We have an integrator setting up a delivery link between a mine and the laboratory that tests its samples. There's no runway at either end, so they need an electric winged drone that takes off and lands vertically. It carries 10 kg in a box 260 x 200 x 180 mm, 25 km out and 25 km back on one charge. The landing bays are fenced, so keep the span under 5 m. Two people bring it in a van, and no piece can be longer than 2.4 m. They want 19 kg ready to fly without cargo.

Their chargers are for 22.2 V lithium packs, so the supply is 44.4 V, and a fully loaded hover should take no more than 7.4 kW. Expect light rain, and 2.5 g at full load in a gust or a bad landing. The route crosses a public road. If control is lost, it has to come down slowly with every propeller stopped, and that can't depend on the flight computer.

We'd build 40 a year, and I want parts and labour under €25,000 each. We're a small light-airframe shop. We have no autoclave, only two people who can lay up wet cloth, and nothing much longer than 1.8 m comes off our forming machine. Please don't design something that needs a big set of laminating moulds.

# The design

**What 50 km and a vertical landing ask for**

I allow two minutes of hover at each end of a round trip and cruise at 24 m/s. My weight estimate is 22.5 kg empty, so 32.5 kg or 319 N laden. That is over the requested empty mass, partly for a reason given below.

A plain multicopter at 15 m/s would hover for 56 minutes: 7.4 kW x 0.93 h = 6.9 kWh. Two 22.2 V, 42 Ah packs in series hold 1.86 kWh and already weigh 6.5 kg, so the wing must carry the cruise.

Tilting rotors would save a motor. But cruise needs about 32 N of thrust in total, while each lift rotor must be able to give 125 N, so the same propeller would suit neither job. A jammed pivot would also prevent a landing. I choose four fixed lift rotors and a separate pusher.

**Four discs, a wing and a pusher in one plan**

The lift motors stand on two booms 530 mm either side of the centre. Hover power falls as the discs grow. With 22-inch propellers and 4 per cent download, each rotor gives 83 N. Scaled from 3.2 N m at 125 N and 8,000 rpm, that takes 2.1 N m at 6,520 rpm, or 1.45 kW. Four take 5.8 kW at the shafts and about 7.25 kW from the packs at 80 per cent drive efficiency. The motors are rated at 2.6 N m and 4.2 N m peak. At the same efficiency 18-inch propellers would need about 22 per cent more power and miss the limit.

24-inch propellers do not fit. Their inner edge would lie 225 mm from the centre, inside the pusher's disc, and they would sweep only about 9 mm under the wing's trailing edge, where a loaded blade bends up. Even 22-inch discs pass only about 6 mm behind that edge and about 12 mm from the pusher's disc.

The pusher fills the pod's end, so the booms carry the tail. An inverted V needs two panels and two servos; twin fins with a tailplane would need three panels.

**A wing that fits the van and the former**

A formed skin of 1,768 mm, a separate tip and the pod give a 4.40 m span. Each wing is then one piece of about 2.08 m. Splitting it at the boom would put another take-apart joint in the spar, which the van does not require. With 1.35 m² of area, cruise needs a lift coefficient of 319 / (353 x 1.35) = 0.67.

The wings slide on to a 25 mm carbon tube through the pod, engaged for 525 mm each side. One M4 screw locks each wing. A 10 mm pin 205 mm ahead of the tube stops it pitching. With a front rotor at full thrust and the rear one idle, the pin takes 125 x 501 / 205 = 305 N, or 4 MPa in shear. Its slot leaves play fore and aft, so that only the tube sets the wing's fore-and-aft position.

In a full-thrust climb two rotors bend the tube with 250 N x 0.4 m = 100 N m, which is 134 MPa on its 749 mm³. At 2.5 g I estimate 330 MPa in spar and tube; this needs a load test.

**Skins without laminating moulds**

Fully laminated shells would be lighter, but they need a large set of moulds and many hours from two people. Your workshop rules them out. The wing, tail and boom faces are instead vacuum-formed ASA, 0.3 to 0.5 mm thick, with one carbon ply bonded inside. Wings and tail also get a 1.5 mm foam core. The faces give shape and weather protection; the plies, at 45 degrees, take torsion. Bought carbon tubes take wing bending. At about 1 kg, the faces explain only part of the 3.5 kg excess.

Forming needs open shapes with draft, so wings and tail split at their edges. The booms split at their widest line, with sides leaning 3 degrees. The pod is two 1 mm sides with separate covers.

Fittings with bores at odd angles are sintered PA12, which needs no tooling at 40 aircraft a year. Flat frames are laser-cut plywood. Motor caps are milled aluminium, and bushes and spacers are turned.

**Booms that carry rotors and tail**

Each boom is 69 x 49 mm, with 4 mm carbon rods in its corners. A front rotor at 125 N bends it at the pylon with 58 N m. Over 41 mm between upper and lower rods, that is 0.7 kN or 56 MPa a rod. Four M5 bolts in metal bushes hold the boom under the wing. The same load tips the boom about the front pair and pulls the rear pair with 125 x 472 / 104 = 567 N, or 284 N a bolt.

The pod's landing skid is 130 mm wide, so on it alone an empty aircraft would tip at 221 N x 0.065 m = 14 N m. A 15 m/s wind under one wing gives about 47 N at 1 m, or 47 N m. A sintered leg under each boom raises the limit to 221 x 0.53 = 117 N m. Its cradle is bonded round the boom's underside, and its end walls stand below the frames that carry the pylon. The foot hangs 12 mm above level ground: the skid takes a level landing, and the boom can still pass under the wing's bushes, which reach down 9 mm. The whole 319 N on one leg bends the wing tube with 319 x 0.4 = 128 N m, or 170 MPa. At 2.5 g that would be 426 MPa, so a landing on one leg needs a drop test. The pair weighs about 0.14 kg and adds about 1 per cent of drag.

**Cargo changes places with the packs**

The balance must stay between 0 and 30 mm behind a station 486 mm aft of the front rotors. Ten kilograms in the front bay would pull it too far forward, so the packs move to the tray behind the wing tube. They move 363 mm: 6.5 x 0.363 = 2.36 kg m aft, against 10 x 0.23 = 2.30 kg m forward for the box. Without cargo the packs lie in the front bay. Left on the tray after unloading, they would shift the balance 2.36 / 22.5 = 0.105 m aft, and an empty box in the bay would hardly help. While the packs are on the tray, arming must be blocked unless the bay holds enough weight to balance them. How to sense both has still to be worked out. Stops on rails tapped every 20 mm hold either load. The bay opening is 237 mm wide once its crossbar is turned out.

**Cruise drive and controls**

At an assumed lift-to-drag ratio of 10, the pusher must give 32 N. At 70 per cent propeller efficiency that is 1.1 kW, or 1.5 N m at 7,000 rpm. This equals the motor's rated torque; its peak is 2.8 N m. At 80 per cent drive efficiency the trip takes about 0.80 kWh in cruise and 0.49 kWh in hover, 69 per cent of the packs.

If the full air pressure acts on an aileron, it feels 353 Pa x 1.07 m x 0.05 m = 19 N, or 0.47 N m at the hinge. Through a 16 mm servo arm and a lever of about 24 mm, the servo sees 0.31 N m against 0.45 rated. The hinge is a strip of aramid tape, with no bearings to seal.

**Coming down without the flight computer**

A parachute rated for 35 kg has its own cell and fall trigger, and its output opens the main power switch. Its 2 kN launcher breaks the rear cover's four nylon pins, which hold 200 N each, 800 N together. The cover must also bow enough to free the tongues at its front and rear edges, so only a firing test can show that no separate door is needed.

**Wiring, assembly and service**

The lift controllers sit in the booms under their rotors, cooled by the rotors' wash. Hover draws 7,400 / 44.4 = 167 A through a 250 A fuse. Floating connectors mate as wings and booms go on. Coaxial plugs do the same in the tail tubes. The airspeed hose has a loop, so the avionics rack draws out before it is unplugged.

The power equipment goes on its bulkhead first. The inner frames are then closed between the pod sides. Wings and booms are laid up, fitted out and closed separately. On site the order is each wing with its boom, then tail, packs, covers and propellers. Quarter-turn studs open the covers and wing hatches.

**Check against the brief**

- Span: met, 4.40 m against 5 m. Longest piece: met; a wing is 2.08 m along its span and 2.20 m from corner to corner, against 2.4 m.
- Cargo box: met at its nominal size; 200 mm passes the 237 mm opening, 180 mm ends 37 mm under the crossbar, and the stops close on exactly 260 mm, so a slightly longer box needs the next 20 mm step and some packing. Payload of 10 kg: lift is 4 x 125 x 0.96 = 480 N, 1.5 times the laden weight; thrust to be tested.
- Empty mass: missed, about 22.5 kg against 19 kg. Can you accept this? I know no cheap way to shed 3.5 kg.
- Supply: met, 44.4 V. Hover power: to be tested; the rotors' 7.25 kW leaves 0.15 kW, and the power board can draw 4 A, or 0.18 kW. Its real draw in hover has to be worked out. At the same efficiency 7.4 kW lifts 32.5 x (7.4 / 7.25)^(2/3) = 32.9 kg, so beyond the legs' 0.14 kg, moved booms and brakes together may add only 0.3 kg, less what that draw costs.
- 50 km: to be tested, since it rests on the assumed drag.
- 2.5 g: to be tested, also in a landing on one leg.
- Light rain: to be tested. Foam tape squeezed by a third seals the covers, but the cowl has open air slots.
- Safe descent: missed in part. How fast 32.5 kg sinks under the parachute must be obtained from its maker. Without the flight computer the parachute fires only once the aircraft falls; the motors then lose their power, but nothing brakes the propellers. In flight the parachute unit must also fire by separate radio or when the flight computer falls silent, but never when the packs are unplugged on the ground. Each time it must first brake all five motors, and keep them still to the ground even with the switch open; stopping times need testing.
- Cost at 40 a year: not costed; parts and hours must be priced against €25,000 before release. Formed faces, bought tubes and untooled fittings serve it.
- Your workshop: forming length met, 1,768 mm against about 1.8 m. No ply needs an autoclave, but each aircraft has 22: 18 laid in the forming moulds and four folded round the control surfaces' foam cores. Your two laminators' hours for 40 a year are still to be estimated.

The weak spots are the 6 mm and 12 mm disc clearances, and the pusher running at rated torque. If drag proves higher than assumed, it needs a larger motor. A blade that touches would break up: booms must move outward and rear rotors aft, by amounts worked out from measured flexing. A vertical pusher blade clears level ground by only 22 mm, so an encoder lets the controller park the blades level. Even with its legs, a parked aircraft needs holding in strong wind, and a hard landing on one leg may overload the wing tube. The hover has no spare rotor; losing one means using the parachute. Its lowest opening height has to be tested, and the fenced bay kept empty while rotors run.

**The road crossing must wait**

The changes for descent, disc gaps and arming lock are not in the model that follows. They hold up its release, as do the costing and your answer on the empty mass.

design.py (build123d, millimetres) builds the pieces and their assembly, and ends with product, the parts list, where each made piece names the folder of its shop programs. Its other words: bodies: what moves as one, the first standing still; joins: how the copies of a body hold; joints: a tree, each at 0 in the pose drawn; loops: pins that close a linkage; cables: drawn only; order: each copy with the way it comes from, and how far; show: about six seconds of the product at work; carries: the load of its use; yearly: how many are made in a year; spec: the ratings, loads, sizes and flows of such a product; drives: what moves each axis; tools: tool points with their payload; balances: it walks, flies, swims or balances. Part 1 of 5:

FILE: design.py
"""Long-wing quadplane: four lift rotors on two booms, a pusher behind the pod, an inverted V-tail."""
import math
from collections import defaultdict
from functools import cache
from itertools import accumulate
from typing import NamedTuple

from build123d import *

# The nose points to -y; the aircraft's left is +x. Pieces for one side are drawn for the left.
# Wing tips and the tail's apex and corners meet their neighbours at glued seams, to fit the former

BOND = 0.15  # glue line under a skin
SEAM = 0.3  # gap at the edge of a cover
TAPE, TAPE_GAP, TONGUE = 3, 2, (14, 7)  # foam tape under the covers and the room for it; a tongue's glued and free lengths
NOSE_GASKET, NOSE_REBATE, ROOT_GASKET = (193, 167, 2), 1.1, 3  # foam, squeezed by 30 and 33 per cent

# ---- Pod: y, half width, belly, top, shoulder radius, bilge radius, crown of the top, of the belly, bulge of the sides
POD_ROWS = [
    (-768, 4, 143, 151, 3, 3, 0, 0, 0),
    (-764, 12, 135, 158, 9, 9, 1, 1, 1),
    (-755, 21, 127, 165, 14, 14, 3, 3, 2),
    (-730, 38, 106, 181, 19, 21, 6, 5, 2),
    (-685, 67, 74, 207, 23, 28, 12, 10, 2),
    (-612, 99, 46, 240, 24, 36, 17, 16, 2),
    (-515, 120, 26, 269, 22, 45, 14, 17, 2),
    (-400, 128, 14, 287, 19, 49, 11, 19, 1),
    (-260, 130, 10, 298, 16, 50, 5, 20, 0),
    (-60, 130, 10, 302, 16, 50, 4, 20, 0),
    (90, 130, 10, 302, 16, 50, 4, 20, 0),
    (200, 130, 36, 298, 16, 50, 4, 18, 0),
    (300, 118, 78, 293, 18, 46, 5, 14, 0),
    (402, 93, 134, 287, 22, 38, 6, 9, 1),
    (460, 73, 174, 282, 25, 30, 6, 6, 2),
    (492, 54, 198, 278, 25, 26, 3, 3, 1),
    (508, 36, 212, 274, 24, 24, 1, 1, 0),
]
POD_WALL, NOSE_WALL, FRAME_WALL = 1, 1.3, 2
POD_HALF = 130
NOSE_Y, COVER_Y, COWL_Y = -515, -198, 402  # the three cross seams
COVER_LINE = [(NOSE_Y, 252), (COVER_Y, 290), (COWL_Y, 275)]  # y and z of the seam between sides and covers
KEEL_SLOPE = 0.03  # each half of the belly rises from the keel, for draft
COVER_STUD_X, FRONT_STUDS, REAR_STUDS = 79, (-504, -208), (-9, 212)
COWL_SCREWS = ((61, 411, 4.5), (40, 411, 0.5))  # x, y, and on the top or the belly
FRONT_FRAME_Y, REAR_FRAME_Y, DECK_Y, BOW_Y = -488, 378, (-230, 110), (-40, 12)
NOSE_Z, NOSE_OPENING, NOSE_PLATE, NOSE_BOLT, NOSE_PLATE_SCREW = 148, (150, 130), (176, 150), (101, 50), (81, 45)
NOSE_SOCKET, PITOT_Z, PITOT_D, PITOT_LENGTH, TRAY_Z, AERIAL_AT = (50, 190), 147, 4, 36, 130, (60, -46)
UPRIGHT_AERIAL = (-54, 173)  # x and z on the nose plate; it covers the directions ahead and astern, in which the one under the tray is deaf
STATIC_Y, STATIC_D = -540, 1.5  # a port in each side vents the nose for the barometer and the airspeed sensor
AVIONICS = {"Autopilot": (0, -56, 7), "Satellite receiver": (0, -132, 3), "Radio": (0, -62, 0), "Backup receiver": (-48, -56, 3), "Airspeed sensor": (48, -62, 3)}  # on and under the tray
PLY, THIN_PLY, SLOT_PLAY = 4, 3, 0.2
MAIN_Y, AFT_Y, CRADLE_Y, FIREWALL, FORMER_YS = -48, 36, 246, 3, (-440, -250)  # front faces of the bulkheads
FLOOR_Z, FLOOR_HALF, FLOOR_FRONT, TAB_X, TAB, KEEL_LAP = 56, 109, -465, 50, 30, 38
BAY_EDGE, BAY_TAPE = 3.82, (3.55, 3.8)  # places on the shoulder: the cargo opening, 237 wide, and the tape round it
CROSSBAR, CROSSBAR_TOP, CROSSBAR_TOE, CROSSBAR_TURN = (12, 8), 291, (124, 268), 25  # it turns out of its pockets for loading
RAIL_X, RAIL_Y, RAIL, RAIL_PITCH, RAIL_SCREWS = 97, -260, (10, 400, 6), 20, (-190, -10, 190)
# The packs set the balance, which must lie between y = 0 and 30. As drawn, they lie between two stops on the cargo floor; up to 5 kg then ride on the
# tray behind the wings' joiner, and the stops move up to 100 forward. A heavier load takes the floor and the stops, and the packs are strapped to the tray
PACK, PACK_X, PACK_Y, STRAP, STRAP_X = (90, 200, 95), 46, -220, (25, 1.5), 72
STOP, STOP_HOLE = (214, 30, 6), 10
LADEN_Y, LADEN_Z, LADEN_STRAP, SILL, WELL_HALF, LEAD_SLOT = 143, 85, 166, 10, 110, (102, 124)
SHELF_Z, SHELF_SCREW_X, SHELF_SCREW_YS, CHUTE, CHUTE_Y, BRIDLE_X = 121, 72, (259, 330), (126, 106, 150), 305, 56  # the launcher stands behind the tray
CHEEK_X, CHEEK_Z = 124.5, (222, 274)
SKID, SKID_R, SKID_Y, SKID_WALL, SKID_SOLE = (130, 376), 40, -8, 1.6, (9, 2.5)  # the belly's landing skid; its heel lies behind the balance with any load in or out
STAND = 20  # the sole lies this far under z = 0 of these sizes, so that the pusher's disc clears the ground by 22; the assembly is raised by it
KEEL_FEET, KEEL_FOOT, KEEL_SLOT = (-160, -85, 0, 78, 150), 50, 2.3  # the keel webs stand on it through slots in the seam
ARMING_AT, PAYLOAD_SOCKET, LOOM_HOLE = (5, 195), (-103, 205), (114, 205)

# ---- Power, on the main bulkhead: x across and y up on its rear face. A driver reaches every screw from the tray's well, over the sill and under the sleeve
BOARD, BOARD_R, BOARD_Y, BOARD_LIFT = (160, 80, 1.6), 3, 222, 8
BOARD_HOLES = [(x, y) for x in (-75, 75) for y in (-35, 5)]
BOARD_POSTS = [(-41, 34), (16, 34), (38, 34), (41, -34)]  # they back the plugs
BOARD_PLUGS = {"left": (-58, 33), "nose": (-26, 33), "payload": (2, 33), "pusher": (26, 33), "right": (58, 33), "supply": (-52, -33), "switch": (30, -34), "parachute": (52, -34)}
BAR, BAR_YS, BAR_LIFT, BAR_SCREW, BAR_TAPS, LUG_REACH = (130, 14, 5), (160, 132), 12, 58, (-40, -20, 0, 20, 40), 12
SWITCH_X, FUSE_X, GEAR_Y, GEAR_EAR, GEAR_LIFT, GEAR_HIGH = 38, -40, 104, 32, 6, 20
BOARD_FUSE, BOARD_FUSE_EAR = (-76, 146), 17

# ---- Wing, in its own frame: u along the span from the root, v aft, w up from the chord plane
# The spar runs from root to tip at the thickest line, and meets the joiner's end in the pylon box's splice. At 2.5 g and full load the splice
# passes 0.45 kN, the root pin 0.25 kN, and spar and joiner bear 330 MPa. The plies, closed by the nose tape and the rear web, take the torsion:
# GJ is about 3,800 N m2 between pod and pylon, where booms and tail pitch against the pod at over 15 Hz, and 1,100 at the aileron's middle
WING_ROOT, DIHEDRAL, INCIDENCE = (131.6, 0, 230), 1.2, 3.5
WING_ROWS = [(0, -251, 211), (448, -139, 219), (1768, 193, 411)]  # u, leading edge, trailing edge
SKIN, RIM = 0.5, 0.09  # how far the outside lies beyond a section's table, and half the glue line between two shells
FACE, CLOTH, CORE, RESIN = 0.3, 0.3, 1.5, 0.02  # the sandwich from the outside in, and the film of epoxy between its layers
FACE_DEPTHS, PLY_DEPTHS = (0, FACE), (FACE + RESIN, FACE + RESIN + CLOTH)  # under the outside
PLY_NOSE, CORE_NOSE, PLY_SHORT, CORE_SHORT, CORE_GAP = 5, 21, 4, 22, 1  # the least that flat-cut plies and cores stay from the leading and the trailing edge; the core's gap to a fitting
NOSE_TAPE = (40, 0.15)  # carbon tape, bedded in epoxy inside the leading edge, laps the plies of both shells
RIB_US, RIB_FLANGE, REAR_WEB = {"A": 180, "B": 660, "C": 900, "D": 1135, "E": 1440}, 5, 3  # ribs hand the air's load from the shells to the spar
# Sections inside the ply: per cent of the chord aft, and high; straight from the last point to the trailing edge
WING_UPPER = ((0, 0), (1.2, 2.2), (4, 4.1), (10, 6.5), (20, 8.7), (30, 9.6), (40, 9.7), (50, 9.2), (62, 7.9), (74, 5.72))
WING_LOWER = ((0, 0), (1.2, -1.5), (4, -2.3), (10, -2.8), (20, -2.7), (30, -2.3), (40, -1.85), (50, -1.5))
TIP_ROWS = [(1768, 193, 411, 0), (1835, 210, 417, 6), (1900, 230, 423, 16), (1950, 254, 431, 26), (1992, 285, 442, 38), (2025, 322, 456, 52), (2048, 364, 471, 66), (2063, 420, 488, 84), (2070, 488, 499, 103)]  # the same, and the rise
SPIGOT, TIP_WEBS = 20, (0.2, 0.48, 0.7)  # of tips and tail fittings; webs inside a tip, along its chord
RIB_U, BOX_US, BOX_VS, BOX_WALL, BOX_END = 1745, (350, 448), (-64, 116), 1.8, 4
SPLICE_U, COLLAR, SHOE, SHOE_BED = 523, 2.1, (56, 34, 2.5, 26), 0.1
SPAR_D, SPAR_ROOT, SPAR_TIP, LINER_FROM, LINER_LENGTH = 20, (10, -129, 13.5), (1798, 271, 8.4), 250, 950  # a liner doubles the spar's wall about the splice
JOINER_D, SLEEVE_D, JOINER_AT, JOINER_HALF, PLUG = 25, 28, (15, 250), 655, 12  # y and z
ROOT_X, PIN_AT, PIN_D, PIN_SLOT, ROOT_PLUG_AT = 132, (-190, 250), 10, 2, (68, 238)  # y and z; the pin has play fore and aft
PIN_LENGTH, PIN_DEPTH, PIN_BOSS = 17, 20, (30, 15, 22)  # the pin either side of the root rib's inner face; foot, top and height of its boss on the spar's shoe
LOCK_SEAT, CROSS_HOLE = 266.5, 4.3  # a screw through sleeve and joiner locks the wing in shear, and the hatch keeps it in
CONNECTOR, SOCKET_DEPTH, PLUG_DEPTH, POLE, POLE_D, BOOT = (16, 44), 14, 12, 12.5, 7, 1.5  # each socket floats in a rubber boot
AILERON_FROM, AILERON_SPAN, AILERON_THROW = 668, 1070, 20
SURFACE_CHORD, HINGE_GAP, HINGE_DEPTH, END_GAP, WALL_DRAFT = 50, 1.5, 2.5, 2.5, 3  # ailerons and ruddervators
HINGE_TAPE, FOLD = (25, 0.2), 0.3  # the living hinge is aramid, laminated to both upper faces and dry over the gap; the radius inside a ply's folds
NOTCH_R, TRAIL_BEVEL = 2.2, 1.6  # a hot sheet takes no sharp edge
HATCH_AT, HATCH_SIZE, HATCH_R, HATCH_STUD, HATCH_WALL = (399, 34), (72, 146), 8, (25, 62), 1.6
CUP_D, CUP_LIP, CUP_BARREL, CUP_LENGTH, CUP_WELL, CUP_BED = 16, 0.8, 12, 3, (10.4, 1.4), 0.2  # flanged cup of a quarter-turn fastener, the well for its stud's head, and the glue under it
STUD_HEAD, STUD_SLOT = (10, 1.4, 1), (1.4, 1.3)  # across, rim and dome; width and depth of the slot
STUD_D, BREAK_AWAY_D, STUD_PIN, RECEPTACLE = 4.5, 3.5, (1.6, 7), (9, 7.5, 1.5)  # shanks; cross pin; across, length and cam plate

# ---- Servo and linkage, in the frame of the servo's hatch: x along the hinge, z into the wing
SERVO_HATCH, SERVO_HATCH_WALL, SERVO_OPENING, SERVO_HATCH_SCREW = (62, 58), 1.2, (48, 48), (27.5, 25)
SERVO, SERVO_SHAFT, SERVO_EAR, SERVO_ARM, ARM_WALL = (10, 30, 33), (13, 7.5, 5), (-6, 18.5), 16, 2.5
HORN_X, HORN_Y, HORN_EYE, HORN_PEGS, BALL_WIDTH, LINK_LENGTH, ROD_LENGTH = 14.5, -35, (-12, -10), (-4, 4), 5, 48, 34
PEG_D = 4
PILOT = 1.7  # for ST2.2 screws

# ---- Booms; an arm's own frame has the motor's axis at its origin and y toward the pylon
BOOM_X, FRONT_Y, REAR_Y = 530, 486, 504  # the rear discs end behind the trailing edge
# A boom is two shells from motor to motor, a tub and a top with its pylon, which part at the caps' lower edge
BOOM_WIDTH, BOOM_TOP, BOOM_SEAM, BOOM_LOW, BOOM_R, BOOM_DRAFT, BOOM_FACE = 69, 161, 139.7, 112, 7, 3, 0.4
BOOM_DEPTHS = {"face": (0, BOOM_FACE), "ply": (BOOM_FACE + RESIN, BOOM_FACE + RESIN + CLOTH)}  # the tub's ply stands 12 over the seam and laps the top's; it is drawn butted
TOP_PROUD, PLATE_BED = 0.1, 0.4  # the top is drawn deeper, from a thicker sheet; the plates are bedded on sealant
BOOM_INSIDE, MOUNT_WALL, MOUNT_END, TUB_END = 0.8, 1.3, 113, 28  # where the fittings begin; the motor mounts; the tub ends this far behind the rear motor
# Four carbon rods, bonded all along in the corners, carry the bending (EI 2,400 N m2; the lower two end where the belly rises), and the plies shear and torsion (GJ 700)
LONGERON_D, LONGERON_NOTCH = 4, 4.3
LONGERONS = {"Upper longeron": (BOOM_TOP, 70, 70), "Lower longeron": (BOOM_LOW, 240, 4)}  # their face, and how far from the front and the rear motor they end
FRONT_BELLY = [(0, 130), (64, 122), (150, 115), (240, BOOM_LOW), (300, BOOM_LOW)]
LEG_Y, LEG_GAP, LEG_WALL, LEG_SOLE, LEG_CRADLE = 38, 12, 1.5, 2.5, (71, 132, 2, 12)  # the foot hangs this far over level ground; the cradle's width, length, floor and height up the boom's sides
LEG_ROWS = [(LEG_GAP - STAND, 16, 60, 7.5), (85, 16, 100, 7.5), (BOOM_LOW - 1, 48, 125, 10)]  # z, width, length, corner radius
PYLON_PLAN = [(-140, 0), (-133, 10), (-112, 19), (-70, 25), (0, 26), (60, 23), (110, 15), (150, 2)]  # y, half width
PYLON_FLARE, PYLON_TOP, SADDLE_TOP = [(159, 5.2), (161.5, 4.2), (164.5, 3.4), (168.5, 2.8), (174, 2.4)], 221, 241
PYLON_BLOCK, FRAME_TONGUE, FRAME_WINDOW = (13, 19), 29, (40, 30)  # round each pair of bolts; the frames that hand their load to the boom
PYLON_BOLT_X, PYLON_BOLT_YS, PYLON_BOLT_SEAT, PYLON_PLUG_Y = 10, (-14, 90), 237, 53
BUSH_D, BUSH_BORE, BUSH_FLANGE, BUSH_END, LOCK_WASHER = 8, 5.3, (12, 1.5), 212, (9, 5.4, 1.8)  # the bolts clamp metal bushes, which also dowel the pylon
CAP_R, CAP_REACH, CAP_TOP, CAP_LOW, CAP_ROOF, CAP_WALL, CAP_EDGE, CAP_SCREW_Y, CAP_SCREW_Z, CAP_NOTCH = 35, 66, 163, 140, 3, 2, 2, 49, 149, 38
PLATE, PLATE_R, PLATE_Y, PLATE_SCREW = (56, 160, 1.2), 8, 173, 67
ESC, ESC_WINDOW = (50, 88, 14), (36, 68)
ESC_SCREWS = [(x, y) for x in (-16, 16) for y in (-40, 40)] + [(-22, 0), (22, 0)]
TUBE_D, TUBE_Z, TUBE_YS, SOCKET_D, SOCKET_END, PINCH_AT = 25, 135, (REAR_Y + 4, 1050), 29, 604, (592, 116.5)
TAIL_BOLT_Y, TAIL_BOLT_FLAT = 548, 17  # a cross bolt keeps each tube in its socket
TAIL_BORE, TAIL_PLUG, TAIL_FLANGES, TAIL_PIN = 9, (19, 12), (1.5, 1), (6, 14)  # radius of the connector's seat; lengths and flanges of its halves; its pin

# ---- Drives: bell, height, stator, teeth, magnets, bolt circle, radius of the lead's exit
MOTORS = {"Lift": (68, 33, 60, 24, 28, 32, 22), "Pusher": (50, 61, 41, 12, 14, 30, 17)}
STACKS = {"Lift": (9.5, 23.5), "Pusher": (10, 50)}  # where the laminations begin and end
IRON, BELL_ROOF, BELL_SPIGOT = {"Lift": (3, 1.8), "Pusher": (4, 2.3)}, 6, (1, 2.5)  # width of a tooth and wall of the steel ring behind the magnets; the bell's roof, and the wall and depth of its spigot in the ring
# A lift rotor gives 125 N at 8000 rpm and 3.2 N m, on 42 V. The pieces weigh 20.9 kg, and 22.5 with cables, paint and resin; with 10 kg aboard
# that is 319 N, and the four rotors, less 4 per cent of download on the booms, lift 1.5 times as much
MOTOR_RATINGS = {"Lift": {"rated": 2.6, "peak": 4.2, "speed": 8000 * 6}, "Pusher": {"rated": 1.5, "peak": 2.8, "speed": 7000 * 6}}
SERVO_RATING = {"rated": 0.45, "peak": 1.1, "speed": 400}
MOTOR_BASE, MOTOR_SHAFT, MOTOR_TUBE, BEARING, LEAD_HOLE = 5, 8, 20, (8, 16, 5), 10  # 688 bearings
ADAPTER_D, ADAPTER_HIGH, ADAPTER_FOOT, ADAPTER_PILOT, PUSHER_ADAPTER = 26, 17, (24, 4), 5, 12  # across, high, its foot, its pilot; the pusher's is lower
HUB_D, HUB_HIGH, HUB_PILOT, HUB_CIRCLE, STUB_D, HUB_WASHER = 26, 7.5, 8, 15, 6, (22, 1)
BLADE_DROOP = 2  # at the tip
PUSHER_Z, SPACER, SPACER_BORE, PUSHER_ESC_Z = 243, (8, 31), 4.3, 186
ENCODER, ENCODER_MAGNET = (20, 6), (6, 2.5)  # under the pusher's base, and on its shaft
MOUNT_RIB, MOUNT_BOSS = (3, 10), (12, 4)  # ribs before the firewall, bosses behind it
SPACER_SPIGOT = (6.4, MOUNT_RIB[1] + FIREWALL + MOUNT_BOSS[1] + 0.3, 0.2)  # across, long and its lead-in; it is bonded through its boss and stands just proud, so that the screw clamps only metal
# Blades: radius, leading edge, trailing edge, blade angle, thickness
LIFT_BLADE = [(5, 10.5, -10.5, 0, 6.6), (16, 12, -12, 1, 6.6), (32, 12, -13, 10, 6), (52, 13, -22, 19, 5.2), (76, 15, -31, 19, 4.6), (100, 16, -31, 16, 4), (150, 17, -25, 11.5, 3.2), (200, 16, -17, 9, 2.4), (245, 13, -9, 7, 1.8), (270, 10, -3, 6.5, 1.3), (279, 7, 0, 6, 0.9)]
PUSHER_BLADE = [(5, 10.5, -10.5, 0, 6.6), (16, 12, -12, 2, 6.6), (32, 11, -11, 24, 7), (55, 12, -14, 38, 6.5), (85, 15, -20, 30, 5.2), (120, 16, -21, 22, 4.2), (160, 14, -18, 17, 3.2), (200, 10, -13, 14, 2.3), (230, 6, -8, 12, 1.5), (241, 2, -5, 11.5, 1)]
ROTORS = {"front left": (1, -1, -41), "front right": (-1, -1, 37), "rear left": (1, 1, 42), "rear right": (-1, 1, -39)}  # side, end, angle at rest
PUSHER_ANGLE = 28

# ---- Tail, in its own frame: u down a panel from the apex
TAIL_SLOPE, TAIL_TE, APEX_R = 40, 1164, 25
TAIL_SPAN = BOOM_X / math.cos(math.radians(TAIL_SLOPE))
TAIL_ROWS = [(0, 1016, TAIL_TE), (TAIL_SPAN, 970, TAIL_TE)]
TAIL_UPPER = ((0, 0), (1.2, 1.4), (4, 2.5), (10, 3.6), (20, 4.4), (32, 4.6), (46, 4.2), (62, 3.23))
TAIL_LOWER = tuple((s, -h) for s, h in TAIL_UPPER)
APEX_U, CORNER_U, RUDDER_US, RUDDER_THROW = 62, 555, (64, 632), 25
TAIL_RIB_US, TAIL_SPAR_D, TAIL_SPAR, TAIL_WEB, TAIL_SERVO_U, TAIL_PAD = (84, 533), 8, ((40, 1046), (645, 1018)), 5, 597, 8.5
FAIRING = [(966, 13.6), (980, 14.4), (1050, 14.4), (1100, 11.5), (1140, 6), (TAIL_TE, 1.5)]  # y, radius round the tube's end

WING = Pos(*WING_ROOT) * Rot(0, -DIHEDRAL, 0) * Rot(-INCIDENCE, 0, 0)
TAIL_PEAK = TUBE_Z + BOOM_X * math.tan(math.radians(TAIL_SLOPE))
TAIL = Pos(0, 0, TAIL_PEAK) * Rot(0, TAIL_SLOPE, 0)
X, Y, Z = Vector(1, 0, 0), Vector(0, 1, 0), Vector(0, 0, 1)


# ======================================================================== shapes that several pieces share
def steps(a, b, n):
    return [a + (b - a) * k / n for k in range(n + 1)]


def between(rows, at):
    """A row of a table, straight between the given ones."""
    k = max(i for i in range(len(rows) - 1) if i == 0 or rows[i][0] <= at)
    f = (at - rows[k][0]) / (rows[k + 1][0] - rows[k][0])
    return [a + (b - a) * f for a, b in zip(rows[k][1:], rows[k + 1][1:])]


def faired(rows, at):
    """A row of a table, on curves that pass through the given ones and never overshoot them."""
    k = max(i for i in range(len(rows) - 1) if i == 0 or rows[i][0] <= at)
    h, out = rows[k + 1][0] - rows[k][0], []
    t = (at - rows[k][0]) / h
    for c in range(1, len(rows[0])):
        before, here, after = [(rows[i + 1][c] - rows[i][c]) / (rows[i + 1][0] - rows[i][0]) for i in (max(k - 1, 0), k, min(k + 1, len(rows) - 2))]
        p, q = [2 * here * r / (here + r) if here * r > 0 else 0 for r in (before, after)]
        out.append((1 + 2 * t) * (1 - t) ** 2 * rows[k][c] + t * (1 - t) ** 2 * h * p + t * t * (3 - 2 * t) * rows[k + 1][c] + t * t * (t - 1) * h * q)
    return out


def corners(x, y):
    return [(a, b) for a in (-x, x) for b in (-y, y)]


def facing(at, z, x=None):
    return Location(Plane(origin=at, x_dir=x, z_dir=z))


def point(place, *at):
    return (place * Pos(*at)).position


def way(place, *along):
    return point(place, *along) - place.position


def flip(place):
    """The place on the other side of the aircraft."""
    over = lambda v: Vector(-v.X, v.Y, v.Z)
    return facing(over(place.position), over(way(place, 0, 0, 1)), -over(way(place, 1, 0, 0)))


def rod(at, along, d, length):
    return Solid.make_cylinder(d / 2, length, Plane(origin=at, z_dir=along))


def sunk(place, d, depth, start=0):
    """A round body that runs down a place's z axis."""
    return rod(point(place, 0, 0, -start), way(place, 0, 0, -1), d, depth - start)


def brick(x0, x1, y0, y1, z0, z1):
    return Solid.make_box(x1 - x0, y1 - y0, z1 - z0, Plane((x0, y0, z0)))


def rounded(width, length, r):
    face = Face.make_rect(width, length)
    return face.fillet_2d(r, face.vertices()) if r else face


def slab(place, width, length, r, z0, z1):
    return place * Pos(0, 0, z0) * Solid.extrude(rounded(width, length, r), Z * (z1 - z0))


def prism(points, along):
    return Solid.extrude(Face(Wire.make_polygon(points)), along)


def plate_of(wire, thick):
    return Pos(-thick / 2, 0, 0) * Solid.extrude(Face(wire), X * thick)


def cut(*tools):
    """Takes these from the piece that is being built."""
    for tool in tools:
        add(tool, mode=Mode.SUBTRACT)


def insert_hole(place, d, depth):
    return sunk(place, d + 1, depth, -0.5)


def other_hand(part):
    with BuildPart() as piece:
        add(part)
        mirror(about=Plane.YZ, mode=Mode.REPLACE)
    return piece.part


def curve(points):
    return Edge.make_spline([Vector(p) for p in points], parameters=list(range(len(points))))


def closed(*chains):
    """One outline from chains of edges and single points, with straight lines across the gaps."""
    ends = [(c[0] @ 0, c[-1] @ 1) if isinstance(c, list) else (Vector(c), Vector(c)) for c in chains]
    edges = []
    for chain, (_, last), (first, _) in zip(chains, ends, ends[1:] + ends[:1]):
        edges += chain if isinstance(chain, list) else []
        if (first - last).length > 1e-5:
            edges.append(Edge.make_line(last, first))
    return Wire(edges)


@cache
def pod_row(y):
    return faired(POD_ROWS, y)


def pod_outside(y, t):
    """t runs round the section: 0 keel, 1 to 2 bilge, 2 to 3 side, 3 to 4 shoulder, 5 the top's middle, 10 keel again."""
    half, low, high, shoulder, bilge, crown, belly, bulge = pod_row(y)
    t %= 10
    side, t = (1, t) if t <= 5 else (-1, 10 - t)
    part = min(int(t), 4)
    f = t - part
    sin, cos = math.sin(f * math.pi / 2), math.cos(f * math.pi / 2)
    x, z = [(f * (half - bilge), low), (half - bilge + bilge * sin, low + bilge - bilge * cos), (half, low + bilge + f * (high - shoulder - low - bilge)),
            (half - shoulder + shoulder * cos, high - shoulder + shoulder * sin), ((1 - f) * (half - shoulder), high)][part]
    up, out = (z - low) / (high - low), x / half
    return Vector(side * (x - bulge * out * (2 * up - 1) ** 2), y, z + (belly * out * out + KEEL_SLOPE * x) * (1 - up) - crown * out * out * up)


def pod_normal(y, t):
    return (pod_outside(y + 0.05, t) - pod_outside(y - 0.05, t)).cross(pod_outside(y, t + 1e-4) - pod_outside(y, t - 1e-4)).normalized()


def pod_point(y, t, inset=0):
    """The point of the section at y that lies this far under the outside."""
    n = pod_normal(y, t)
    flat = Vector(n.X, 0, n.Z)
    return pod_outside(y, t) - flat * ((inset(t) if callable(inset) else inset) / flat.length ** 2)


def pod_curve(y, t0, t1, inset=0):
    marks = [k for k in range(-9, 20) if k % 10 != 5 and min(t0, t1) < k < max(t0, t1)]
    marks = [t0, *(marks if t1 > t0 else marks[::-1]), t1]
    return [curve([pod_point(y, t, inset) for t in steps(a, b, 8)]) for a, b in zip(marks, marks[1:])]


def pod_where(y, inset, axis, value, t0, t1):
    """The t between t0 and t1 at which the section reaches that x (axis 0) or z (axis 2)."""
    level = lambda t: tuple(pod_point(y, t, inset))[axis] - value
    for _ in range(24):
        t = (t0 + t1) / 2
        t0, t1 = (t, t1) if level(t) * level(t0) > 0 else (t0, t)
    return t


def pod_stations(y0, y1):
    return steps(y0, y1, max(round(abs(y1 - y0) / 16), 3))


def pod_body(stations, inset=0):
    return Solid.make_loft([Wire(pod_curve(y, 0, 10, inset)) for y in stations])


def pod_band(y0, y1, t0, t1, outer, inner):
    """A strip of wall between two depths under the outside."""
    return Solid.make_loft([closed(pod_curve(y, t0, t1, outer), pod_curve(y, t1, t0, inner)) for y in pod_stations(y0, y1)])


def pod_spot(x, y, t):
    """A place on the outside of the top (t = 4.5) or belly (t = 0.5), with z outward."""
    t = pod_where(y, 0, 0, abs(x), t - 1 if t > 1 else 0.001, t + 0.499 if t > 1 else 2)
    n = pod_normal(y, t)
    place = facing(pod_outside(y, t), n, X - n * n.X)
    return place if x > 0 else flip(place)


def frame_outer(t):
    """Frames lie on the glue line at the sides, and lower under the covers, for the foam tape."""
    f = min(max((1.9 - abs(t % 10 - 5)) / 0.4, 0), 1)
    return POD_WALL + BOND + (TAPE_GAP - BOND) * f * f * (3 - 2 * f)


def frame_inner(t):
    return frame_outer(t) + FRAME_WALL


@cache
def unit_foil(table, count=16):
    """Points and outward normals along the curved part of one face of a section of chord 1."""
    sign, (s, h) = math.copysign(1, table[1][1]), table[-1]
    roots = [math.sqrt(a / 100) for a, _ in table]
    ways = [Vector(0.01, table[1][1] / 100 / roots[1]), Vector(1, -h / (100 - s)) * 2 * roots[-1]]
    line = Edge.make_spline([Vector(a / 100, b / 100) for a, b in table], ways, parameters=roots, scale=False)
    return [(line @ f, Vector(-(line % f).Y, (line % f).X) * sign) for f in (0.15 * g + 0.85 * g * g for g in steps(0, 1, count))]


def height(table, lead, trail, v, grow=0):
    """How far from the chord plane a face lies at v, this far outside the table."""
    chord, (s, h) = trail - lead, table[-1]
    rows = [(p.X, abs(p.Y), abs(n.Y)) for p, n in unit_foil(table, 160)] + [(1, 0, math.cos(math.atan(h / (100 - s))))]
    high, lean = between(rows, (v - lead) / chord)
    return math.copysign(1, h) * (RIM + high * chord + grow / lean)


def foil_face(table, u, lead, trail, grow=0, rise=0, end=None, rim=RIM, first=0):
    """One face of a section, from the nose or its first point aft, this far outside the table; it may end at v = end."""
    sign, chord, end = math.copysign(1, table[1][1]), trail - lead, trail if end is None else end
    points = [Vector(u, lead + p.X * chord + n.X * grow, rise + (sign * RIM + p.Y * chord + n.Y * grow if k else sign * rim)) for k, (p, n) in enumerate(unit_foil(table))]
    slope = table[-1][1] / (100 - table[-1][0])
    return [curve(points[first:]), Edge.make_line(points[-1], (u, end, points[-1].Z - slope * (end - points[-1].Y)))]


def backwards(edges):
    return [e.reversed() for e in edges[::-1]]


def foil(tables, u, lead, trail, rise=0, grow=SKIN):
    """The whole outside of a section."""
    return closed(foil_face(tables[0], u, lead, trail, grow, rise, rim=0), backwards(foil_face(tables[1], u, lead, trail, grow, rise, rim=0)))


def core(tables, u, sections, wall, v0, v1, rise=0):
    """An outline from v0 to v1 that stays this far inside the skins at all of these sections."""
    vs = [v0 + (v1 - v0) * (0.3 * f + 0.7 * f * f) for f in steps(0, 1, 18)]
    upper = [(u, v, rise + min(height(tables[0], *s, v, -wall) for s in sections)) for v in vs]
    lower = [(u, v, rise + max(height(tables[1], *s, v, -wall) for s in sections)) for v in vs]
    return closed([curve(upper)], [curve(lower[::-1])])


class Layer(NamedTuple):
    """A ply or core of one shell between two sections, with its openings in plan."""
    table: tuple
    rows: list
    core: bool
    short: float
    openings: list = []

    @property
    def thick(self):
        return CORE if self.core else CLOTH

    def line(self, row, depth):
        """Along a section, this far under the layer's outer face."""
        outer, nose = (-BOND, CORE_NOSE) if self.core else (SKIN - PLY_DEPTHS[0], PLY_NOSE)
        chord = min(trail - lead for _, lead, trail in self.rows)
        return foil_face(self.table, *row, outer - depth, end=row[2] - self.short, first=sum(p.length * chord < nose for p, _ in unit_foil(self.table)))


def make_layer(layer):
    with BuildPart() as sheet:
        add(Solid.make_loft([closed(layer.line(row, 0), backwards(layer.line(row, layer.thick))) for row in layer.rows], ruled=True))
        for opening in layer.openings:
            extrude(opening, amount=60, both=True, mode=Mode.SUBTRACT)
    return sheet.part


WING_FOIL, TAIL_FOIL = (WING_UPPER, WING_LOWER), (TAIL_UPPER, TAIL_LOWER)
SWEEP = math.degrees(math.atan2(WING_ROWS[2][2] - WING_ROWS[1][2], WING_ROWS[2][0] - WING_ROWS[1][0]))
WING_SLOPES = [abs(t[-1][1]) / (100 - t[-1][0]) / math.cos(math.radians(SWEEP)) for t in WING_FOIL]
TAIL_SLOPES = [abs(t[-1][1]) / (100 - t[-1][0]) for t in TAIL_FOIL]
EDGE = RIM + SKIN  # half the thickness of a trailing edge
HINGE_Y = -SURFACE_CHORD - HINGE_GAP
# A control surface's frame: x along the trailing edge from its middle, y aft
AILERON = Pos(AILERON_FROM, between(WING_ROWS, AILERON_FROM)[1]) * Rot(0, 0, SWEEP) * Pos(AILERON_SPAN / 2, 0)
RUDDER_SPAN, RUDDER_MID = RUDDER_US[1] - RUDDER_US[0], sum(RUDDER_US) / 2
RUDDER = Pos(RUDDER_MID, TAIL_TE)


# ======================================================================== pod
FRONT_SEAM, REAR_SEAM = [Pos(0, *COVER_LINE[1]) * Rot(math.degrees(math.atan((b[1] - a[1]) / (b[0] - a[0]))), 0, 0) for a, b in zip(COVER_LINE, COVER_LINE[1:])]
COVER_FRAMES, COVER_SPANS = [FRONT_SEAM, REAR_SEAM], [(NOSE_Y, COVER_Y), (COVER_Y, COWL_Y)]
STUDS = [[pod_spot(x, y, 4.5) for y in ys for x in (-COVER_STUD_X, COVER_STUD_X)] for ys in (FRONT_STUDS, REAR_STUDS)]
COWL_SPOTS = [pod_spot(side * x, y, t) for x, y, t in COWL_SCREWS for side in (-1, 1)]
EQUIPMENT = facing((0, MAIN_Y + PLY, 0), Y, -X)
PUSHER_ESC = facing((0, COWL_Y - FIREWALL, PUSHER_ESC_Z), Y, Z)
PUSHER_WALL = facing((0, COWL_Y, PUSHER_Z), Y, -X)
PUSHER = PUSHER_WALL * Pos(0, 0, MOUNT_BOSS[1] + SPACER[1] + ENCODER[1])
ROOT_SOCKET = facing((POD_HALF, *ROOT_PLUG_AT), X, -Z)
SIDE_HOLES = [(JOINER_AT, SLEEVE_D + 0.4), (PIN_AT, PIN_D + PIN_SLOT + 1)]
BOOTED = (CONNECTOR[0] + 2 * BOOT, CONNECTOR[1] + 2 * BOOT)
SIDE_WINDOW = (BOOTED[1] + 2, BOOTED[0] + 2, 3.5)
ARMING_HOLE = 16.2


def across(y):
    """A bulkhead's plane: x across, y up, z forward."""
    return facing((0, y, 0), -Y, X)


def motor_bolts(kind):
    return corners(*[MOTORS[kind][5] / 2 * math.sqrt(0.5)] * 2)


def stud_holes(spots):
    """Room for each fastener's cup, and a seat for its receptacle."""
    cut(*[sunk(s, CUP_BARREL + 0.3, CUP_LENGTH - CUP_LIP) for s in spots], *[sunk(s, RECEPTACLE[0] + 0.2, CUP_LENGTH - CUP_LIP + RECEPTACLE[1]) for s in spots])


def stud_seats(spots):
    """Bosses under the covers' fasteners."""
    add([sunk(s, CUP_D - 1, 11, POD_WALL + 0.05) for s in spots])
    stud_holes(spots)


@cache
def make_pod_side(arming=False):
    seam = lambda y, inset: pod_where(y, inset, 0, RIM, 1e-3, 0.5)
    with BuildPart() as side:
        add(Solid.make_loft([closed(pod_curve(y, seam(y, 0), 3.9), pod_curve(y, 3.9, seam(y, POD_WALL), POD_WALL)) for y in pod_stations(NOSE_Y, COWL_Y)]))
        ends = [(y, between(COVER_LINE, y)[0]) for y in (NOSE_Y - 5, COVER_Y, COWL_Y + 5)]
        with BuildSketch(Plane.YZ):
            Polygon(*ends, (ends[2][0], 320), (ends[0][0], 320), align=None)
        extrude(amount=140, mode=Mode.SUBTRACT)
        with BuildSketch(Plane.YZ.offset(120)):
            for at, d in SIDE_HOLES + [(ARMING_AT, ARMING_HOLE)] * arming:
                with Locations(at):
                    Circle(d / 2)
            with Locations(ROOT_PLUG_AT):
                RectangleRounded(*SIDE_WINDOW)
        extrude(amount=20, mode=Mode.SUBTRACT)
        cut(*[brick(-1, KEEL_SLOT, y - KEEL_FOOT / 2 - 1, y + KEEL_FOOT / 2 + 1, 0, KEEL_LAP) for y in KEEL_FEET])
    return side.part


def make_pod_side_left():
    return make_pod_side(arming=True)


def make_pod_side_right():
    return other_hand(make_pod_side())


def make_cover(k):
    """In the plane of its seam."""
    (y0, y1), back = COVER_SPANS[k], COVER_FRAMES[k].inverse()
    top = lambda y: point(back, 0, y, pod_row(y)[2]).Y
    low = lambda y: point(back, 0, y, between(COVER_LINE, y)[0]).Y
    with BuildPart() as cover:
        add(back * pod_band(y0 - 6, y1 + 6, 2.9, 7.1, 0, POD_WALL))
        add(brick(-140, 140, max(top(y0), low(y0)) + SEAM, min(top(y1), low(y1)) - SEAM, SEAM, 60), mode=Mode.INTERSECT)
        cut(*[sunk(back * s, CUP_BARREL + 0.5, 4, -2) for s in STUDS[k]])
    return cover.part


def make_front_cover():
    return make_cover(0)


def make_rear_cover():
    return make_cover(1)


def make_nose_cone():
    tip, face = POD_ROWS[0][0], NOSE_Y - SEAM
    wall = across(face) * Pos(0, NOSE_Z)
    with BuildPart() as nose:
        add(pod_body([tip + (face - tip) * f ** 1.7 for f in steps(0, 1, 24)]))
        cut(pod_body([tip + 18 + (face - tip - 20.5) * f ** 1.2 for f in steps(0, 1, 20)], NOSE_WALL))
        add(slab(wall, NOSE_PLATE[0] + 4, NOSE_PLATE[1] + 4, 22, -PLY, 0))  # pilot, which also frames the plate
        add([rod(point(wall, *at, -SEAM), -Y, 11, 9) for at in corners(*NOSE_BOLT)] + [rod(point(wall, *at, 0), -Y, 9, 7) for at in corners(*NOSE_PLATE_SCREW)])
        cut(slab(wall, NOSE_PLATE[0] + 0.4, NOSE_PLATE[1] + 0.4, 20, -PLY - 1, 0), slab(wall, *NOSE_OPENING, 14, -1, 4))
        cut(*[rod(point(wall, *at, -1), -Y, 5, 12) for at in corners(*NOSE_BOLT)], *[rod(point(wall, *at, -1), -Y, 4, 10) for at in corners(*NOSE_PLATE_SCREW)])
        cut(rod((0, tip - 1, PITOT_Z), Y, PITOT_D + 0.15, 25))
        cut(rod((-POD_HALF, STATIC_Y, PITOT_Z), X, STATIC_D, 2 * POD_HALF))
    return nose.part


def make_cowl():
    face, end = COWL_Y + SEAM, POD_ROWS[-1][0]
    with BuildPart() as cowl:
        add(pod_body([end - (end - face) * f ** 1.4 for f in steps(1, 0, 16)]))
        cut(pod_body(steps(face - 1, end - 2, 16), NOSE_WALL), rod((0, end - 6, PUSHER_Z), Y, MOTORS["Pusher"][0] + 6, 10))
        cut(*[sunk(s, 3.4, 4, -2) for s in COWL_SPOTS])
        with BuildSketch(Plane.XY.offset(130)):  # air for motor and controller
            with Locations((0, 440)), GridLocations(14, 0, 4, 1):
                SlotOverall(32, 7, rotation=90)
        extrude(amount=55, mode=Mode.SUBTRACT)
    return cowl.part


def frame_ring(y0, y1):
    return pod_body(pod_stations(y0, y1), frame_outer).cut(pod_body(pod_stations(y0 - 1, y1 + 1), frame_inner))


def frame_wall(y0, y1):
    return pod_body(pod_stations(y0, y1), lambda t: frame_outer(t) + 1)


def make_front_frame():
    wall = across(NOSE_Y) * Pos(0, NOSE_Z)
    with BuildPart() as frame:
        add(frame_ring(NOSE_Y, FRONT_FRAME_Y))
        add(frame_wall(NOSE_Y, NOSE_Y + 3))
        cut(slab(wall, NOSE_GASKET[0] + 1, NOSE_GASKET[1] + 1, 28, -NOSE_REBATE, 1))
        cut(slab(wall, NOSE_PLATE[0] + 4.5, NOSE_PLATE[1] + 4.5, 22, -5, 1), *[rod(point(wall, *at, 1), Y, 4.5, 6) for at in corners(*NOSE_BOLT)])
        stud_seats(STUDS[0][:2])
    return frame.part


def make_firewall():
    with BuildPart() as frame:
        add(frame_ring(REAR_FRAME_Y, COWL_Y))
        add(frame_wall(COWL_Y - FIREWALL, COWL_Y))
        (rib, deep), bolt = MOUNT_RIB, motor_bolts("Pusher")[-1][0]
        front, low = COWL_Y - FIREWALL - deep, PUSHER_ESC_Z + ESC[0] / 2 + 2
        ribs = [brick(x - rib / 2, x + rib / 2, front, COWL_Y, low, 300) for x in (-bolt, bolt)]
        ribs += [brick(x0, x1, front, COWL_Y, PUSHER_Z + z - rib / 2, PUSHER_Z + z + rib / 2) for x0, x1, z in ((-120, 120, -bolt), (-120, -bolt, bolt), (bolt, 120, bolt))]
        add(ribs[0].fuse(*ribs[1:]) & frame_wall(front - 1, COWL_Y - 1))
        add([sunk(PUSHER_WALL * Pos(*at), MOUNT_BOSS[0], FIREWALL + deep, -MOUNT_BOSS[1]) for at in motor_bolts("Pusher")])
        for spot in COWL_SPOTS:  # lugs that carry the cowl
            fore = -math.copysign(1, way(spot, 0, 1, 0).Y)
            add(slab(spot * Pos(0, 5.5 * fore), 8, 14, 0, -8, -4.6))
            add(sunk(spot, 9, 8.5, NOSE_WALL + 0.1))
            cut(sunk(spot, 4, 9))
        cut(slab(PUSHER_ESC, *ESC_WINDOW, 2, -1, 5), *[rod(point(PUSHER_ESC, *at, -1), Y, 2.9, 6) for at in ESC_SCREWS])
        cut(*[sunk(PUSHER_WALL * Pos(*at), SPACER_SPIGOT[0] + 2 * BOND, 20, -10) for at in motor_bolts("Pusher")], *[sunk(PUSHER_WALL * Pos(0, y), LEAD_HOLE, 5, -1) for y in (0, MOTORS["Pusher"][6])])
    return frame.part


def deck_window(y0, y1, inside, t=4):
    """The opening under a cover, this far inside that line of the shoulders."""
    edge = [pod_outside(y, t) - X * inside for y in pod_stations(y0, y1)]
    return Solid.extrude(Face(closed([curve([(p.X, p.Y, 200) for p in edge])], [curve([(-p.X, p.Y, 200) for p in edge[::-1]])])), Z * 120)


def ear(stud, inset=0):
    """The plan of the lug that reaches into an opening for a cover's fastener."""
    return slab(Pos(stud.position.X + math.copysign(20, stud.position.X), stud.position.Y), 68 - 2 * inset, 28 - 2 * inset, 13.5 - inset, 190, 330)


def deck(y0, y1):
    add(pod_band(y0, y1, 2.88, 7.12, frame_outer, frame_inner))


CROSSBAR_AT, BAY_HALF = Pos(0, FRONT_STUDS[1]), pod_outside(FRONT_STUDS[1], BAY_EDGE).X


def make_wing_deck():  # carries the wings' loads into the pod
    (wide, high), (toe, low) = CROSSBAR, CROSSBAR_TOE
    with BuildPart() as frame:
        deck(*DECK_Y)
        cut(deck_window(DECK_Y[0] - 5, BOW_Y[0], 0, BAY_EDGE), deck_window(BOW_Y[1], DECK_Y[1] + 5, 9))
        stud_seats(STUDS[1][:2])
        outer = POD_HALF - POD_WALL - BOND - 0.15
        for turn, (x0, x1) in ((0, (CHEEK_X, outer)), (180, (-outer, -CHEEK_X))):
            add(brick(x0, x1, DECK_Y[0] + 20, DECK_Y[1] - 8, *CHEEK_Z))
            pocket = CROSSBAR_AT * Rot(0, 0, turn)  # open aft on the left, forward on the right
            add(pocket * brick(BAY_HALF + 0.5, outer - 0.6, -wide / 2 - 3, wide / 2, low - 3, low + high + 4))
            cut(pocket * brick(BAY_HALF, toe + 0.6, -wide / 2 - 0.15, wide / 2 + 1, low - 0.15, low + high + 0.15))
        with BuildSketch(Plane.YZ):
            with Locations(JOINER_AT):
                Circle(SLEEVE_D / 2 + 0.1)
            with Locations(PIN_AT):
                SlotCenterToCenter(PIN_SLOT, PIN_D + 0.3)
            with Locations(ROOT_PLUG_AT):
                Rectangle(BOOTED[1] + 0.2, BOOTED[0] + 0.2)
        extrude(amount=POD_HALF, both=True, mode=Mode.SUBTRACT)
    return frame.part


def make_crossbar():  # takes the front cover's rear studs, which keep it from turning
    (wide, high), (toe, low), leg = CROSSBAR, CROSSBAR_TOE, round(BAY_HALF) - 1
    half = [(leg, CROSSBAR_TOP - 2), (leg, low + high), (toe, low + high), (toe, low), (leg - 6, low), (leg - 6, CROSSBAR_TOP - high)]
    half = [(leg - 2, CROSSBAR_TOP), *half]
    with BuildPart() as bar:
        with BuildSketch(Plane.XZ.offset(-FRONT_STUDS[1])):
            Polygon(*half[::-1], *[(-x, z) for x, z in half], align=None)
        extrude(amount=wide / 2, both=True)
        stud_seats(STUDS[0][2:])
    return bar.part


@cache
def make_rail(y0, y1, rear):
    with BuildPart() as rail:
        deck(y0, y1)
        if rear:
            cut(deck_window(y0 - 5, y1 + 5, 9).cut(*[ear(s) for s in STUDS[1][2:]]))
            stud_seats(STUDS[1][2:])
        else:
            cut(deck_window(y0 - 5, y1 + 5, 0, BAY_EDGE))
        cut(brick(-140, 0, y0 - 9, y1 + 9, 150, 330))
    return rail.part


def make_front_rail_left():
    return make_rail(FRONT_FRAME_Y + BOND, DECK_Y[0] - BOND, False)


def make_front_rail_right():
    return other_hand(make_front_rail_left())


def make_rear_rail_left():
    return make_rail(DECK_Y[1] + BOND, REAR_FRAME_Y - BOND, True)


def make_rear_rail_right():
    return other_hand(make_rear_rail_left())


def make_cover_tape(y0, y1, t, opening):  # at its free thickness, which the cover squeezes by a third
    with BuildPart() as tape:
        add(pod_band(y0, y1, t, 10 - t, POD_WALL - BOND, POD_WALL - BOND + TAPE))
        cut(opening)
    return tape.part


def make_front_tape():
    return make_cover_tape(FRONT_FRAME_Y - 7, BOW_Y[0] + 6, BAY_TAPE[0], deck_window(FRONT_FRAME_Y - 1, BOW_Y[0], 0, BAY_TAPE[1]))


def make_rear_tape():  # it loops round the fasteners inside it
    loops = [ear(s, 0.2).cut(ear(s, 6)) for s in STUDS[1][2:]]
    return make_cover_tape(BOW_Y[1] - 9, REAR_FRAME_Y + 7, 4, deck_window(BOW_Y[1] - 3, REAR_FRAME_Y + 1, 6).cut(*loops))

def make_tongue(seam, aft, neighbour, t):  # laps a cross seam, and holds a cover's edge down under the wall beyond it
    rows = sorted((seam + aft * y, wall) for y, wall in ((-TONGUE[0], POD_WALL), (-2.5, POD_WALL), (-SEAM, neighbour), (TONGUE[1], neighbour)))
    section = lambda y, wall: closed(pod_curve(y, t, 10 - t, wall + 0.1), pod_curve(y, 10 - t, t, POD_WALL + TAPE_GAP - 0.4))
    with BuildPart() as tongue:
        add(Solid.make_loft([section(*row) for row in rows], ruled=True))
        cut(*[sunk(s, CUP_D + 1, 6, -2) for s in STUDS[0] + STUDS[1] if abs(s.position.Y - seam) < CUP_D])
    return tongue.part


def make_front_tongue():
    return make_tongue(COVER_Y, -1, POD_WALL, 4.1)


def make_rear_tongue():
    return make_tongue(COWL_Y, 1, NOSE_WALL, 4.55)


def make_nose_gasket():  # at its free thickness
    with BuildPart() as gasket:
        with BuildSketch():
            RectangleRounded(*NOSE_GASKET[:2], 28)
            RectangleRounded(NOSE_PLATE[0] + 5, NOSE_PLATE[1] + 5, 22, mode=Mode.SUBTRACT)
        extrude(amount=NOSE_GASKET[2])
    return gasket.part


def make_keel_skid():  # an open frame on a flat sole
    (wide, long), (sole, thick), middle = SKID, SKID_SOLE, Pos(0, SKID_Y)
    ribs = [slab(middle, PLY - 2, long - 2, 0, thick - STAND, 40)] + [slab(Pos(0, y), wide - 2, 1.2, 0, thick - STAND, 40) for y in KEEL_FEET[1:-1]]
    with BuildPart() as skid:
        add(slab(middle, wide, long, SKID_R, -STAND, 40))
        chamfer(skid.edges().group_by(Axis.Z)[0], 1.5)
        cut(slab(middle, wide - 2 * SKID_WALL, long - 2 * SKID_WALL, SKID_R - SKID_WALL, thick - STAND, 41), slab(middle, wide - 2 * sole, long - 2 * sole, SKID_R - sole, -STAND, 0))
        add(ribs)
        cut(pod_body(pod_stations(SKID_Y - long / 2 - 15, SKID_Y + long / 2 + 15), -0.15))
    return skid.part


def hull_outline(y, top):
    """The inside of the pod below that height, across a plywood wall that begins at y."""
    y = min((y, y + PLY), key=lambda at: -pod_row(at)[1])
    t = pod_where(y, POD_WALL + BOND, 2, top, 0.5, 3)
    return Pos(0, -y, 0) * Face(closed(pod_curve(y, -t, t, POD_WALL + BOND)))


def tab_slots(z, xs=(-TAB_X, TAB_X), width=TAB, thick=PLY):
    with Locations(*[(x, z + thick / 2) for x in xs]):
        Rectangle(width + SLOT_PLAY, thick + SLOT_PLAY, mode=Mode.SUBTRACT)


def bulkhead(y):
    """Full width up to the wing deck's cheeks, and between them above."""
    extrude(hull_outline(y, CHEEK_Z[0] - 0.3), amount=PLY, dir=Y)
    add(brick(-CHEEK_X + BOND, CHEEK_X - BOND, 0, PLY, CHEEK_Z[0] - 5, CHEEK_Z[1] + 4))


def make_main_bulkhead():
    with BuildPart() as wall:
        bulkhead(MAIN_Y)
        with BuildSketch(Plane.XZ):
            with Locations((-TAB_X, FLOOR_Z + PLY / 2), (TAB_X, FLOOR_Z + PLY / 2)):
                Rectangle(TAB + SLOT_PLAY, PLY + SLOT_PLAY)
            with Locations(LOOM_HOLE):
                Circle(8)
            with Locations(PAYLOAD_SOCKET):
                Circle(8.1)
            with Locations((0, BOARD_Y)):  # air for the board
                RectangleRounded(120, 56, 10)
            with Locations((0, sum(BAR_YS) / 2)):
                RectangleRounded(96, 50, 8)
            with Locations((-LEAD_SLOT[0], LEAD_SLOT[1]), LEAD_SLOT):  # the packs' plugs pass through the left one, to either station
                SlotOverall(112, 26, rotation=90)
        extrude(amount=10, both=True, mode=Mode.SUBTRACT)
    return wall.part


def make_aft_bulkhead():  # open above its sill, which stops the packs: for hand and driver, and for the bridle's way out
    with BuildPart() as wall:
        bulkhead(AFT_Y)
        with BuildSketch(Plane.XZ):
            with Locations((-TAB_X, LADEN_Z - PLY / 2), (TAB_X, LADEN_Z - PLY / 2)):
                Rectangle(TAB + SLOT_PLAY, PLY + SLOT_PLAY)
            with Locations((0, LADEN_Z + SILL)):
                RectangleRounded(2 * WELL_HALF, 250, 16, align=(Align.CENTER, Align.MIN))
            with Locations((-50, 52), (50, 52)):
                SlotOverall(66, 30)
            Rectangle(PLY + SLOT_PLAY, 2 * KEEL_LAP + SLOT_PLAY)
        extrude(amount=10, both=True, mode=Mode.SUBTRACT)
    return wall.part


def make_former(y):
    with BuildPart() as former:
        extrude(hull_outline(y, FLOOR_Z), amount=PLY, dir=Y)
        add([brick(x - TAB / 2, x + TAB / 2, 0, PLY, FLOOR_Z - 2, FLOOR_Z + PLY) for x in (-TAB_X, TAB_X)])
        with BuildSketch(Plane.XZ):
            with Locations((-34, 40), (34, 40)):
                SlotOverall(44, 16)
            with Locations((0, KEEL_LAP)):
                Rectangle(PLY + SLOT_PLAY, FLOOR_Z, align=(Align.CENTER, Align.MIN))
        extrude(amount=10, both=True, mode=Mode.SUBTRACT)
    return former.part


def make_front_former():
    return make_former(FORMER_YS[0])


def make_rear_former():
    return make_former(FORMER_YS[1])


def keel(y0, y1, top):
    """A web that backs the seam between the sides."""
    add(plate_of(closed([curve([(0, y, pod_point(y, 0.03, POD_WALL + BOND).Z) for y in pod_stations(y0, y1)])], (0, y1, top), (0, y0, top)), PLY))
    for ys in [steps(y - KEEL_FOOT / 2, y + KEEL_FOOT / 2, 4) for y in KEEL_FEET if y0 < y < y1]:
        add(plate_of(closed([curve([(0, y, pod_row(y)[1]) for y in ys])], (0, ys[-1], KEEL_LAP), (0, ys[0], KEEL_LAP)), PLY))


def make_front_keel():
    with BuildPart() as web:
        keel(FLOOR_FRONT, MAIN_Y - BOND, FLOOR_Z)
        with BuildSketch(Plane.YZ):
            with Locations(*[(y + PLY / 2, 0) for y in FORMER_YS]):
                Rectangle(PLY + SLOT_PLAY, 2 * KEEL_LAP + SLOT_PLAY)
            with Locations((-343, 35), (-150, 35)), GridLocations(76, 0, 2, 1):
                SlotOverall(56, 18)
        extrude(amount=PLY, both=True, mode=Mode.SUBTRACT)
    return web.part


def make_rear_keel():  # low under the power bay
    with BuildPart() as web:
        keel(MAIN_Y + PLY + BOND, CRADLE_Y - 11, LADEN_Z - PLY)
        with BuildSketch(Plane.YZ):
            with Locations((AFT_Y + PLY + BOND, KEEL_LAP)):
                Rectangle(2 * (AFT_Y - MAIN_Y), LADEN_Z, align=(Align.MAX, Align.MIN))
            with Locations((105, 54)):
                SlotOverall(90, 30)
        extrude(amount=PLY, both=True, mode=Mode.SUBTRACT)
    return web.part


RAIL_BOLTS = [(x, RAIL_Y + y) for x in (-RAIL_X, RAIL_X) for y in RAIL_SCREWS]


def make_cargo_floor():
    with BuildPart() as floor:
        with BuildSketch():
            with Locations((0, FLOOR_FRONT)):
                Rectangle(2 * FLOOR_HALF, MAIN_Y - FLOOR_FRONT, align=(Align.CENTER, Align.MIN))
            with Locations((-TAB_X, MAIN_Y), (TAB_X, MAIN_Y)):
                Rectangle(TAB, 2 * PLY)
            for y in FORMER_YS:
                tab_slots(y)
            with Locations((0, -343), (0, -150)), GridLocations(84, 80, 2, 2):
                RectangleRounded(64, 68, 14, mode=Mode.SUBTRACT)
            with Locations(*RAIL_BOLTS):
                Circle(2.25, mode=Mode.SUBTRACT)
        extrude(amount=PLY)
    return floor.part


RAIL_TAPS = range((RAIL_PITCH - RAIL[1]) // 2, RAIL[1] // 2, RAIL_PITCH)


@cache
def make_cargo_rail():  # wide cargo lies on the rails, and the packs between them
    with BuildPart() as rail:
        with BuildSketch():
            Rectangle(*RAIL[:2])
            with Locations(*[(0, y) for y in RAIL_TAPS]):
                Circle(2, mode=Mode.SUBTRACT)  # M4
        extrude(amount=RAIL[2])
    return rail.part


@cache
def make_load_stop():  # y = 0 is the edge that the packs or the cargo bear on
    with BuildPart() as stop:
        with BuildSketch():
            RectangleRounded(*STOP[:2], 3, align=(Align.CENTER, Align.MIN))
            with Locations((-RAIL_X, STOP_HOLE), (RAIL_X, STOP_HOLE)):
                Circle(2.25, mode=Mode.SUBTRACT)
            with Locations((-STRAP_X, 0), (STRAP_X, 0)):
                Rectangle(STRAP[0] + 2, 2 * STRAP[1] + 0.4, mode=Mode.SUBTRACT)
        extrude(amount=STOP[2])
    return stop.part


def make_battery_tray():
    with BuildPart() as tray:
        with BuildSketch():
            with Locations((0, AFT_Y + PLY)):
                Rectangle(2 * PACK_X + PACK[0], CRADLE_Y - BOND - AFT_Y - PLY, align=(Align.CENTER, Align.MIN))
            with Locations((-TAB_X, AFT_Y + PLY), (TAB_X, AFT_Y + PLY)):
                Rectangle(TAB, 2 * PLY)
            with Locations((0, LADEN_Y)):
                with GridLocations(68, 78, 2, 2):
                    RectangleRounded(44, 62, 12, mode=Mode.SUBTRACT)
                with GridLocations(2 * STRAP_X, LADEN_STRAP + STRAP[1], 2, 2):
                    Rectangle(STRAP[0] + 2, STRAP[1] + 1.5, mode=Mode.SUBTRACT)
        extrude(amount=PLY)
    return tray.part


SHELF_SCREWS = [(x, y) for x in (-SHELF_SCREW_X, SHELF_SCREW_X) for y in SHELF_SCREW_YS]


def make_battery_cradle():  # the packs' rear stop, and the launcher's bed
    end = SHELF_SCREW_YS[1] + 8
    with BuildPart() as cradle:
        add(pod_body(pod_stations(CRADLE_Y, CRADLE_Y + 3), 2.5))
        cut(brick(-140, 140, CRADLE_Y - 1, CRADLE_Y + 5, SHELF_Z, 320), slab(across(CRADLE_Y) * Pos(0, 103), 120, 18, 8, -5, 1))
        add(pod_band(CRADLE_Y, CRADLE_Y + 14, -2.1, 2.1, frame_outer, frame_inner))
        add(brick(-55, 55, CRADLE_Y - 10, CRADLE_Y + 1, LADEN_Z - PLY - 3, LADEN_Z - PLY))
        hull = pod_body(pod_stations(CRADLE_Y, end + 2), POD_WALL + BOND + 0.05)
        for x in (-SHELF_SCREW_X, SHELF_SCREW_X):  # webs lead the recoil into the belly
            add(brick(x - 1.5, x + 1.5, CRADLE_Y + 1, end, 0, SHELF_Z) & hull)
        add([rod((*at, SHELF_Z), -Z, 10, 12) for at in SHELF_SCREWS])
        cut(*[insert_hole(Pos(*at, SHELF_Z), 4, 9) for at in SHELF_SCREWS])
    return cradle.part


CHUTE_SCREWS = [(x, CHUTE_Y + y) for x, y in corners(45, 28)]


def make_parachute_shelf():
    with BuildPart() as shelf:
        with BuildSketch():
            with Locations((0, CRADLE_Y)):
                RectangleRounded(2 * SHELF_SCREW_X + 16, SHELF_SCREW_YS[1] + 12 - CRADLE_Y, 6, align=(Align.CENTER, Align.MIN))
            with Locations((0, CHUTE_Y - 10)):
                RectangleRounded(66, 60, 14, mode=Mode.SUBTRACT)
            with Locations(*CHUTE_SCREWS, *SHELF_SCREWS):
                Circle(2.25, mode=Mode.SUBTRACT)
        extrude(amount=PLY)
    return shelf.part


def make_nose_plate():  # x across, y up
    with BuildPart() as plate:
        with BuildSketch():
            RectangleRounded(*NOSE_PLATE, 20)
            tab_slots(TRAY_Z - NOSE_Z, (-40, 40), thick=THIN_PLY)
            with Locations(*corners(*NOSE_PLATE_SCREW)):
                Circle(1.7, mode=Mode.SUBTRACT)
            with Locations((NOSE_SOCKET[0], NOSE_SOCKET[1] - NOSE_Z)):
                Circle(8.1, mode=Mode.SUBTRACT)
        extrude(amount=PLY)
    return plate.part


def make_avionics_tray():  # y from the nose plate's front face
    with BuildPart() as tray:
        with BuildSketch():
            Polygon((-68, 0), (-68, -90), (-40, -160), (40, -160), (68, -90), (68, 0), align=None)
            with Locations((-40, 0), (40, 0)):
                Rectangle(TAB, 2 * PLY)
            with Locations((-38, -100), (38, -100)):
                Circle(9, mode=Mode.SUBTRACT)
        extrude(amount=THIN_PLY)
    return tray.part


@cache
def make_damper_pad():
    with BuildPart() as pad:
        with BuildSketch():
            RectangleRounded(40, 14, 2)
        extrude(amount=4)
    return pad.part
